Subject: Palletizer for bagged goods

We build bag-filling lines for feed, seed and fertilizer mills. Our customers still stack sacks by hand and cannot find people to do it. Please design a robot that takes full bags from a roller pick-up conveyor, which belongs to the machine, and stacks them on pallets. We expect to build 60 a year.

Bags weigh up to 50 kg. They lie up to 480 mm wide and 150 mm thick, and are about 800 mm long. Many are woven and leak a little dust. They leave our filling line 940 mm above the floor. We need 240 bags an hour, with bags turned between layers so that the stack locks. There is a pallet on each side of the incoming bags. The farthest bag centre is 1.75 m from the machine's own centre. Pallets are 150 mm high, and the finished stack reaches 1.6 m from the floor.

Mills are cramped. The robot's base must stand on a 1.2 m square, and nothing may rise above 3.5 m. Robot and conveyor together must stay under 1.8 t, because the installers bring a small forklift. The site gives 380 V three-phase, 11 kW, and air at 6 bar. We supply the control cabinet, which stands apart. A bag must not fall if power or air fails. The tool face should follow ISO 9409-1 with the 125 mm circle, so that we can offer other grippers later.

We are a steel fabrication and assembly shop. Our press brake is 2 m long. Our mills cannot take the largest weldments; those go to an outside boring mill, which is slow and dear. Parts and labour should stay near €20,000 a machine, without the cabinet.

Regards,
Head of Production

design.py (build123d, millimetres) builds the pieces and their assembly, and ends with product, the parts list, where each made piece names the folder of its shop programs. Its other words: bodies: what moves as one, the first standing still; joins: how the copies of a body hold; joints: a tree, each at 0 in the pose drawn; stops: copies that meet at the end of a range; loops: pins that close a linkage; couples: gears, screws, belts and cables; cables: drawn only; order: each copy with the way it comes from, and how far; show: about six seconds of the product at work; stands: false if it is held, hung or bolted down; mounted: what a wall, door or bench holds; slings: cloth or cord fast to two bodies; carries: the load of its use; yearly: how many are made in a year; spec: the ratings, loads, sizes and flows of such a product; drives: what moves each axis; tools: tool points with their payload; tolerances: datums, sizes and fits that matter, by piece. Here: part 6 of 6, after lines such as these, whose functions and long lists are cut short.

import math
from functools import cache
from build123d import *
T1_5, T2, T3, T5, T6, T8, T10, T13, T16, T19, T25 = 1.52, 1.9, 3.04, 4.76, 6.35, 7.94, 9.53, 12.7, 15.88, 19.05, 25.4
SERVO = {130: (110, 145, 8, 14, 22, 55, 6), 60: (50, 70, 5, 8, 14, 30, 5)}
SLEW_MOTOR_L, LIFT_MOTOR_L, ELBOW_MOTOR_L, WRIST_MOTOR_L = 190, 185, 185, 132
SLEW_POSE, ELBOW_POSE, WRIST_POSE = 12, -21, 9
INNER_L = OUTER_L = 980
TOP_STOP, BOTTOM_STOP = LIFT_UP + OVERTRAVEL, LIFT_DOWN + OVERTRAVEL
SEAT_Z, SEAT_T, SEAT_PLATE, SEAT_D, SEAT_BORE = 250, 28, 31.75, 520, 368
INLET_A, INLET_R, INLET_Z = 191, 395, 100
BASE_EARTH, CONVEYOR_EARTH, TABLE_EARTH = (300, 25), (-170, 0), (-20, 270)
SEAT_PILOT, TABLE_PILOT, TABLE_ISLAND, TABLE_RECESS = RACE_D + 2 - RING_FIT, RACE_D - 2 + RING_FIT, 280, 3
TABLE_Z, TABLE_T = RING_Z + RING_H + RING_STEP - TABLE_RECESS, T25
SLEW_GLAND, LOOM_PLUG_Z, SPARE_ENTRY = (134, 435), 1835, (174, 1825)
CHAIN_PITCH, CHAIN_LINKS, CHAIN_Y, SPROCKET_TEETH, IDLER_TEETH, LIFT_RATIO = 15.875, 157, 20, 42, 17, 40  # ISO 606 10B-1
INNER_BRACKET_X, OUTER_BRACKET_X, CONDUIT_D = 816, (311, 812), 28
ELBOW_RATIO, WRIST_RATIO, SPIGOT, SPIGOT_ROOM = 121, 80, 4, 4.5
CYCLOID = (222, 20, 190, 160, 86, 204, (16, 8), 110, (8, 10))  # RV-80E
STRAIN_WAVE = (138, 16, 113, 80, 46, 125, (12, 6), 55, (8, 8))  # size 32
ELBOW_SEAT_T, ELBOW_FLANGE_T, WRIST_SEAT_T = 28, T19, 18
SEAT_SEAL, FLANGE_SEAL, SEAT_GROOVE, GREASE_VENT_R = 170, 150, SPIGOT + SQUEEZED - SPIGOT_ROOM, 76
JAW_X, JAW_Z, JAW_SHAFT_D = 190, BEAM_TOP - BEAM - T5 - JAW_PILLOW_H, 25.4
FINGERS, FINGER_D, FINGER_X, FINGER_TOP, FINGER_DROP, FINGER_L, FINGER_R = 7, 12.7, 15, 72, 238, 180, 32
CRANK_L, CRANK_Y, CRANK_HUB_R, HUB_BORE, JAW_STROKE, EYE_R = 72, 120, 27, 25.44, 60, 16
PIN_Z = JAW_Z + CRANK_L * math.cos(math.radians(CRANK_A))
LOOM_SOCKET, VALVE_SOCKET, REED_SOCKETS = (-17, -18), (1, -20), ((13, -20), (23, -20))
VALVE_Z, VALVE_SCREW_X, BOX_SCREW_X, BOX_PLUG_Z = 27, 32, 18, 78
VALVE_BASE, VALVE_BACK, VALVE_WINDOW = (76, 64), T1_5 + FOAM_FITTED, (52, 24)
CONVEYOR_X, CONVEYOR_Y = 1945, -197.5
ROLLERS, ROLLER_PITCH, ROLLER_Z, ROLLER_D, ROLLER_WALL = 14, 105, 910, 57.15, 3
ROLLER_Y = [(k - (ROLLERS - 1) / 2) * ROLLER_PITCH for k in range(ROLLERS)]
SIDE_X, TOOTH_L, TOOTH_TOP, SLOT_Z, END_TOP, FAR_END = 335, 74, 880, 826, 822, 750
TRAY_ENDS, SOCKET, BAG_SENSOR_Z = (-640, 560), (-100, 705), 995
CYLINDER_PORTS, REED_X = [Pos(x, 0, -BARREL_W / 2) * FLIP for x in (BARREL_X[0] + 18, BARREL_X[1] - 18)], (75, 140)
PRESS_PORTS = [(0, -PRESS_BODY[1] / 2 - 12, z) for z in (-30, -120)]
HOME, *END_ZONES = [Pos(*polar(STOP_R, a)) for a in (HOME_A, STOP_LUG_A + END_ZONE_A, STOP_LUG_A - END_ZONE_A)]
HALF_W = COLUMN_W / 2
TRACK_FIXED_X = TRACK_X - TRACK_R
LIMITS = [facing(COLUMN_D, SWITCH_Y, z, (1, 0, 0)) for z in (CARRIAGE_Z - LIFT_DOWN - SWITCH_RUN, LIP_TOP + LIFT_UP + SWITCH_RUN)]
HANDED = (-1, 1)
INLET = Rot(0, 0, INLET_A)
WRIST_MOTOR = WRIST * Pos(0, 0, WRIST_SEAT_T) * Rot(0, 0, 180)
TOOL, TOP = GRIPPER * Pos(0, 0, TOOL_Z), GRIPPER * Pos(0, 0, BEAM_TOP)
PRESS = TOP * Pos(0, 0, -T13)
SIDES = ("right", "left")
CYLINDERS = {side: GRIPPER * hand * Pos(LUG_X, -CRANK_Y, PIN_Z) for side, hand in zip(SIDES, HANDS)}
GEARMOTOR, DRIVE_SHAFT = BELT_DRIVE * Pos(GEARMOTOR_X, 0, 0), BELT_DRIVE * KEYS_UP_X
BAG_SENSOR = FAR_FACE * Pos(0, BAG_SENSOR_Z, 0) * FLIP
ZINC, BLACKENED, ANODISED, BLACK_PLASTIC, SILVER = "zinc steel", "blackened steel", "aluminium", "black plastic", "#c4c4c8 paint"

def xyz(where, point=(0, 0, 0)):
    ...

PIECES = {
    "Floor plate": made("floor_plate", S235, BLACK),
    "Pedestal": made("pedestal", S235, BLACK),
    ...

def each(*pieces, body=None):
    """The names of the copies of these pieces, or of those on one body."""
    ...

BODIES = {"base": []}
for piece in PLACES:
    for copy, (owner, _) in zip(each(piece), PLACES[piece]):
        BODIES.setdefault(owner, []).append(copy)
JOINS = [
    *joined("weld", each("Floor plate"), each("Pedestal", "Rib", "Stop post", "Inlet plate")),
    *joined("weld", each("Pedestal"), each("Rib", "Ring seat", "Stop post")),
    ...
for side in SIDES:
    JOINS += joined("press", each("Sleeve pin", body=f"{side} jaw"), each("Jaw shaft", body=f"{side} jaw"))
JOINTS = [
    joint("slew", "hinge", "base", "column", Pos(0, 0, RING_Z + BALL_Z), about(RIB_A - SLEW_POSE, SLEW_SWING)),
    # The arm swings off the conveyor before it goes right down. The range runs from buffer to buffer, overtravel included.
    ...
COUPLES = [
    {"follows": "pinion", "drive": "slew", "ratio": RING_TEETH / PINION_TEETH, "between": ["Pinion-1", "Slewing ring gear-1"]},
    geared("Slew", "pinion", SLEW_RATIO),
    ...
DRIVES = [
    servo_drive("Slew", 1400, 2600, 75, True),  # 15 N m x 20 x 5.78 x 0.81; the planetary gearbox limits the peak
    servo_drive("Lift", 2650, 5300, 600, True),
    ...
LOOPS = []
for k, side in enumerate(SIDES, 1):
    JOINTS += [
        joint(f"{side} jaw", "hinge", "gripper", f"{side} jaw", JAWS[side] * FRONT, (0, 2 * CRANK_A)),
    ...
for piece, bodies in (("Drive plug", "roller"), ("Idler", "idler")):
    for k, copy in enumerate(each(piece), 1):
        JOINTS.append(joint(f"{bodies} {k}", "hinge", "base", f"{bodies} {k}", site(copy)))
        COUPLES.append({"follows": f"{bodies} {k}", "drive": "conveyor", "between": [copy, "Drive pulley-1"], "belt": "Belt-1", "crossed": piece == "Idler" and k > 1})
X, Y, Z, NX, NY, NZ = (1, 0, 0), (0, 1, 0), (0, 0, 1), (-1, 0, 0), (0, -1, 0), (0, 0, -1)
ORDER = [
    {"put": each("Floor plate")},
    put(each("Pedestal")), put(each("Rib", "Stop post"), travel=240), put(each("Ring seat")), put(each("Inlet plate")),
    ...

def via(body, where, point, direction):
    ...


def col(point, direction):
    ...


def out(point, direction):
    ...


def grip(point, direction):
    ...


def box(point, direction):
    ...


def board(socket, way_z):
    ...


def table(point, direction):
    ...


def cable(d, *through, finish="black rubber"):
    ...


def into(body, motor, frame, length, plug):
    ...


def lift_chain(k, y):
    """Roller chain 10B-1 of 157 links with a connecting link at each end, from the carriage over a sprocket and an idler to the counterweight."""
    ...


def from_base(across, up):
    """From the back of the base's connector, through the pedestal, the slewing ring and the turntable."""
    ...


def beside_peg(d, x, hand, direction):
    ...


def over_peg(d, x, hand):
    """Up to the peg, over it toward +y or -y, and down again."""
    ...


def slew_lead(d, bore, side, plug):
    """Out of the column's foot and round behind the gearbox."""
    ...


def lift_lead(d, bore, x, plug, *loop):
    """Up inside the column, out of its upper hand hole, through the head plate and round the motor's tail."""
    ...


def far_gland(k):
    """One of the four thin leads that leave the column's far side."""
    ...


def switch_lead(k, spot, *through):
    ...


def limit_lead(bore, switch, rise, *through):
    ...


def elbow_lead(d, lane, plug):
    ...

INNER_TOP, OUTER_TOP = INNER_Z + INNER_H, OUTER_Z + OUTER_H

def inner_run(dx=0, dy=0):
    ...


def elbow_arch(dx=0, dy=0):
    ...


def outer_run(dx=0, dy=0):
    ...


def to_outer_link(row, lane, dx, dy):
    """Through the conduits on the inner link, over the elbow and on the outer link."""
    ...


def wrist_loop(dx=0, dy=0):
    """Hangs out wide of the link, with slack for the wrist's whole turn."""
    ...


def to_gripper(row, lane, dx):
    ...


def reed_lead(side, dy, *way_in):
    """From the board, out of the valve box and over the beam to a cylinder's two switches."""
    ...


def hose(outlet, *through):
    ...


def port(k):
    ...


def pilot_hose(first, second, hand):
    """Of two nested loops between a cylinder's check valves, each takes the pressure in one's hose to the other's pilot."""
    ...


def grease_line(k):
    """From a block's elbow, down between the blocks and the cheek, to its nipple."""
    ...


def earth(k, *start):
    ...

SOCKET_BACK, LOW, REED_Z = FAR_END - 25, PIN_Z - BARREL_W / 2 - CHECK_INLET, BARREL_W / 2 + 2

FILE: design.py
# The cabinet stands apart and holds the isolator, a breaker for each driver, the drivers with their encoders' batteries, the safety relay and the air unit;
# all that follows ends at the two base connectors.
# 380 V three-phase, 11 kW, 25 A: the drivers of slew (6 A, 18 A peak), lift (8 A, 24 A peak, with braking resistor), elbow (4.5 A, 13.5 A peak)
# and wrist (1.3 A, 3.9 A peak), and the conveyor's inverter (1.1 A).
# 24 V, 6 A, from the cabinet's supply, with a fuse there for each lead: 2 A for each of the four brakes (1 A at most, by the brake relay),
# 0.5 A for each of the six sensors, and 1 A for the gripper's lead. 5 V, 0.3 A, from each driver, which limits it: its motor's encoder.
# The stop buttons and the gate switch open the safety relay in two channels, for a stop of category 1: the drivers brake the arm on its path,
# and after 0.5 s lose their torque as the brakes close. The same two channels take the conveyor's inverter to safe torque off at once.
# The gripper's valves fall to their open centres, and the cabinet's dump valve vents the supply. The check valves in the jaw cylinders' ports then shut,
# as they do if a hose bursts, so that a bag stays held; their buttons bleed a cylinder by hand. The press plate sinks by its own weight.
# A limit switch of the lift trips 27 before the buffers, and the driver then stops it from full speed in about as much. One of the slew's has its driver
# brake 0.4 degrees past its range, and the post's horn holds it tripped through the buffers' whole stroke; the buffers alone can stop the slew from full speed.
# Slew and lift: 4 x 2.5 mm2 with a brake pair (d 11), and an encoder lead (d 7) each. Home and limit switches: 3 x 0.25 mm2 (d 4) to the controller's inputs.
# The loom (d 22) runs to the column's plug, and goes on as: elbow 4 x 1.5 mm2 (d 9) and wrist 4 x 0.75 mm2 (d 8), each with a brake pair, their encoder leads (d 6),
# the gripper's 10 x 0.25 mm2 for 24 V, four valve signals and four reed switches (d 6), and the air hose (d 8), which brings 6 bar.
# Conveyor: 4 x 1.5 mm2 (d 9) to the gearmotor, 3 x 0.25 mm2 (d 4) to the bag sensor.
# Base, column and conveyor each have an earth stud and lead (d 4); each link is earthed through its motor's earth core, and the gripper has 24 V only.
CABLES = [
    *[lift_chain(k, hand * CHAIN_Y) for k, hand in enumerate(HANDED, 1)],
    *[grease_line(k) for k in range(4)],
    slew_lead(11, (-13, -4), -4, 0),
    slew_lead(7, (-19, -15), 6, 1),
    lift_lead(11, (13, 7), 38, 0, col((-70, -85, 2876), NX), col((-195, -95, 2880), NX), col((-255, -105, 2960), Z), col((-250, -120, 3080), Z), col((-185, -133, 3150), X)),
    lift_lead(7, (5, 18), 24, 1, col((-60, -122, 2862), NX), col((-180, -130, 2866), NX), col((-228, -150, 2940), Z), col((-235, -145, 3080), Z), col((-208, -138, 3112), X)),
    limit_lead((-13, 7), LIMITS[0], -1, *over_peg(4, 116, -1)),
    limit_lead((-5, 18), LIMITS[1], 1, beside_peg(4, 16, -1, Z)),
    switch_lead(2, HOME, col((160, 310, 445), (1, 0.7, 0))),
    switch_lead(1, END_ZONES[0], col((-30, 290, 448), NX), col((-160, 305, 448), NX)),
    switch_lead(3, END_ZONES[1], col((20, 335, 445), (-1, 0.7, 0))),
    cable(22, *from_base(0, -12), beside_peg(22, 92, -1, Z), col((TRACK_FIXED_X, -40, LOOM_PLUG_Z), NY), col((TRACK_FIXED_X, 8 - HALF_W, LOOM_PLUG_Z), NY)),
    elbow_lead(9, 0, 0),
    elbow_lead(6, -1, 1),
    cable(8, *to_outer_link(1, 1, 4.5, 4.5), out((OUTER_BRACKET_X[1] + 30, 8, OUTER_TOP + 18), X), into("outer link", WRIST_MOTOR, 60, WRIST_MOTOR_L, 0)),
    cable(6, *to_outer_link(-1, -1, -4.5, 4.5), out((OUTER_BRACKET_X[1] + 50, 14, OUTER_TOP + 85), X), into("outer link", WRIST_MOTOR, 60, WRIST_MOTOR_L, 1)),
    cable(6, *to_gripper(-1, 0, 3.5), board(LOOM_SOCKET, -1)),
    cable(8, *to_gripper(-1, 1, -3.5), box((-26, VALVE_Z + 50.5, VALVE_BACK + 30.5), X), finish="#2a9fd0 plastic"),
    *[cable(CONDUIT_D, *run(), finish=BLACK_PLASTIC) for run in (inner_run, elbow_arch, outer_run, wrist_loop)],
    cable(4, board(VALVE_SOCKET, 1), box((0, VALVE_Z + 44, VALVE_BACK + 36), NY)),
    reed_lead("right", -2.2, grip((110, -CRANK_Y, PIN_Z + 44), NX), via("right barrel", CYLINDERS["right"], (REED_X[1] + 25, 0, REED_Z), NX)),
    reed_lead("left", 2.2, grip((140, -60, PIN_Z + 44), Y), grip((135, 70, PIN_Z + 44), Y), via("left barrel", CYLINDERS["left"], (REED_X[0], 0, REED_Z), X)),
    hose(3, port(0)),
    hose(0, port(1)),
    hose(2, grip((82, -CRANK_Y, LOW), (0.4, 1, 0)), port(2)),
    hose(5, grip((66, -CRANK_Y, LOW + 7), Y), grip((66, 10, LOW + 7), Y), grip((5, 50, LOW), NX), port(3)),
    hose(1, grip((60, -CRANK_Y, LOW - 16), Y), grip((32, -70, LOW - 24), (-1, 0.2, 0)), via("gripper", PRESS, PRESS_PORTS[1], Y)),
    hose(4, grip((10, -CRANK_Y, LOW + 6), Y), grip((4, -62, PIN_Z - 14), Z), via("gripper", PRESS, PRESS_PORTS[0], Y)),
    *[pilot_hose(*pair, hand) for pair in ((0, 1), (3, 2)) for hand in HANDED],
    earth(0, via("base", INLET, (INLET_R - 25, 0, INLET_Z - 48), NX), via("base", INLET, (BASE_EARTH[0] + 25, -22, T19 + 12), (-1, -0.3, -0.5))),
    earth(2, *far_gland(0)),
    earth(1, table((SOCKET[0], SOCKET_BACK, SOCKET[1] - 45), NY)),

    cable(9, table((SOCKET[0], SOCKET_BACK, SOCKET[1] - 10), NY), table((SOCKET[0], 590, SOCKET[1]), NY), via("base", GEARMOTOR, (-120, -160, 50), X)),
    cable(
        4, table((SOCKET[0], SOCKET_BACK, SOCKET[1] + 40), NY), table((SOCKET[0], SOCKET_BACK - 25, END_TOP - 40), Z), table((-60, FAR_END, END_TOP + 30), (0.3, 1, 0.3)),
        table((-10, FAR_END + 90, BAG_SENSOR_Z - 40), Z), via("base", BAG_SENSOR, (0, 0, 60), NZ),
    ),
]


# ================================================================ one cycle of work
def over(x, y, turn):
    """Slew, elbow and wrist that bring the gripper over a point of the floor, turned by an angle."""
    half = math.degrees(math.acos(math.hypot(x, y) / (INNER_L + OUTER_L)))
    slew = math.degrees(math.atan2(y, x)) + half
    return {"slew": round(slew - SLEW_POSE, 2), "elbow": round(-2 * half - ELBOW_POSE, 2), "wrist": round(turn - slew + 2 * half - WRIST_POSE, 2)}


def jaws(stroke):
    return {f"{side} cylinder": -stroke for side in SIDES}


PICK, PICK_LIFT = over(CONVEYOR_X, CONVEYOR_Y + ROLLER_Y[9] + ROLLER_PITCH / 2, 0), ROLLER_Z + 10 - (JAW_Z - FINGER_DROP)
SHOW = [
    {"move": {**PICK, **jaws(JAW_STROKE), "lift": -100, "conveyor": -380}, "seconds": 0.7},
    {"move": {"lift": round(PICK_LIFT)}, "seconds": 0.95},
    {"move": {**jaws(0), "press plate": -70}, "seconds": 0.6},
    {"move": {"lift": -100}, "seconds": 0.95},
    {"move": over(1000, 1450, 90), "seconds": 1.6},
    {"move": {"lift": -450}, "seconds": 1.2},
    {"move": {**jaws(JAW_STROKE), "press plate": 0}, "seconds": 0.6},
    {"move": {"lift": -290}, "seconds": 0.8},
]


# ================================================================ close sizes
def piloted(face, *pilots):
    """A seat's face and first pilot are its datums; each pilot is a point on its skin, with its fit."""
    return {"general": "ISO 2768-mK", "datums": [face, pilots[0][0]], "features": [{"at": spot, "size": size} for spot, size in pilots]}


def seat_sizes(t, reducer, frame):
    return piloted([reducer[2] / 2 + 2, 0, 0], ([reducer[2] / 2, 0, SPIGOT / 2], "H7"), ([SERVO[frame][0] / 2, 0, t - SPIGOT / 2], "H7"))


TOLERANCES = {
    "Ring seat": piloted([SEAT_PILOT / 2 + 2, 0, SEAT_T], ([SEAT_PILOT / 2, 0, SEAT_T + 2], "h8")),
    "Turntable": piloted([TABLE_PILOT / 2 - 2, 0, TABLE_RECESS - TABLE_T], ([TABLE_PILOT / 2, 0, 2 - TABLE_T], "H8")),
    "Elbow seat": seat_sizes(ELBOW_SEAT_T, CYCLOID, 130),
    "Wrist seat": seat_sizes(WRIST_SEAT_T, STRAIN_WAVE, 60),
    "Elbow flange": piloted([FLANGE_SEAL / 2 - 2, 0, ELBOW_FLANGE_T - SPIGOT], ([CYCLOID[3] / 2, 0, ELBOW_FLANGE_T - SPIGOT / 2], "H7")),
    "together": [["Turntable", "Slew drive plate"]],
}

product = {
    "name": "Column palletizer robot for bags, four axes, with roller pick-up conveyor",
    "yearly": 60,
    "pieces": PIECES,
    "bodies": BODIES,
    "joins": JOINS,
    "joints": JOINTS,
    "couples": COUPLES,
    "loops": LOOPS,
    "drives": DRIVES,
    "stops": [
        {"joint": "lift", "at": -BOTTOM_STOP, "between": ["Carriage lip-1", "Lift buffer-1"]},
        {"joint": "lift", "at": TOP_STOP, "between": ["Carriage lip-2", "Lift buffer-3"]},
    ],
    # Bellows and cable chain are fast to column and carriage and fold between them, but carry nothing
    "slings": [[name, "column", "carriage"] for name in each("Lower bellows", "Upper bellows", "Cable chain")],
    "tools": [{"on": "Top plate-1", "at": xyz(TOP), "payload_kg": 50}],
    "carries": [{"on": each("Finger"), "newtons": 500}, {"on": each("Roller tube")[6:13], "newtons": 500}],
    "cables": CABLES,
    "order": ORDER,
    "show": SHOW,
    "tolerances": TOLERANCES,
    "stands": False,
    "mounted": each("Anchor stud", "Foot"),  # the conveyor's M12 anchors are set on site and left out
    "spec": {"grams": 1480000, "volts": 380, "watts": 11000, "mates": [["Tool flange-1", "PCD 125"]]},
}
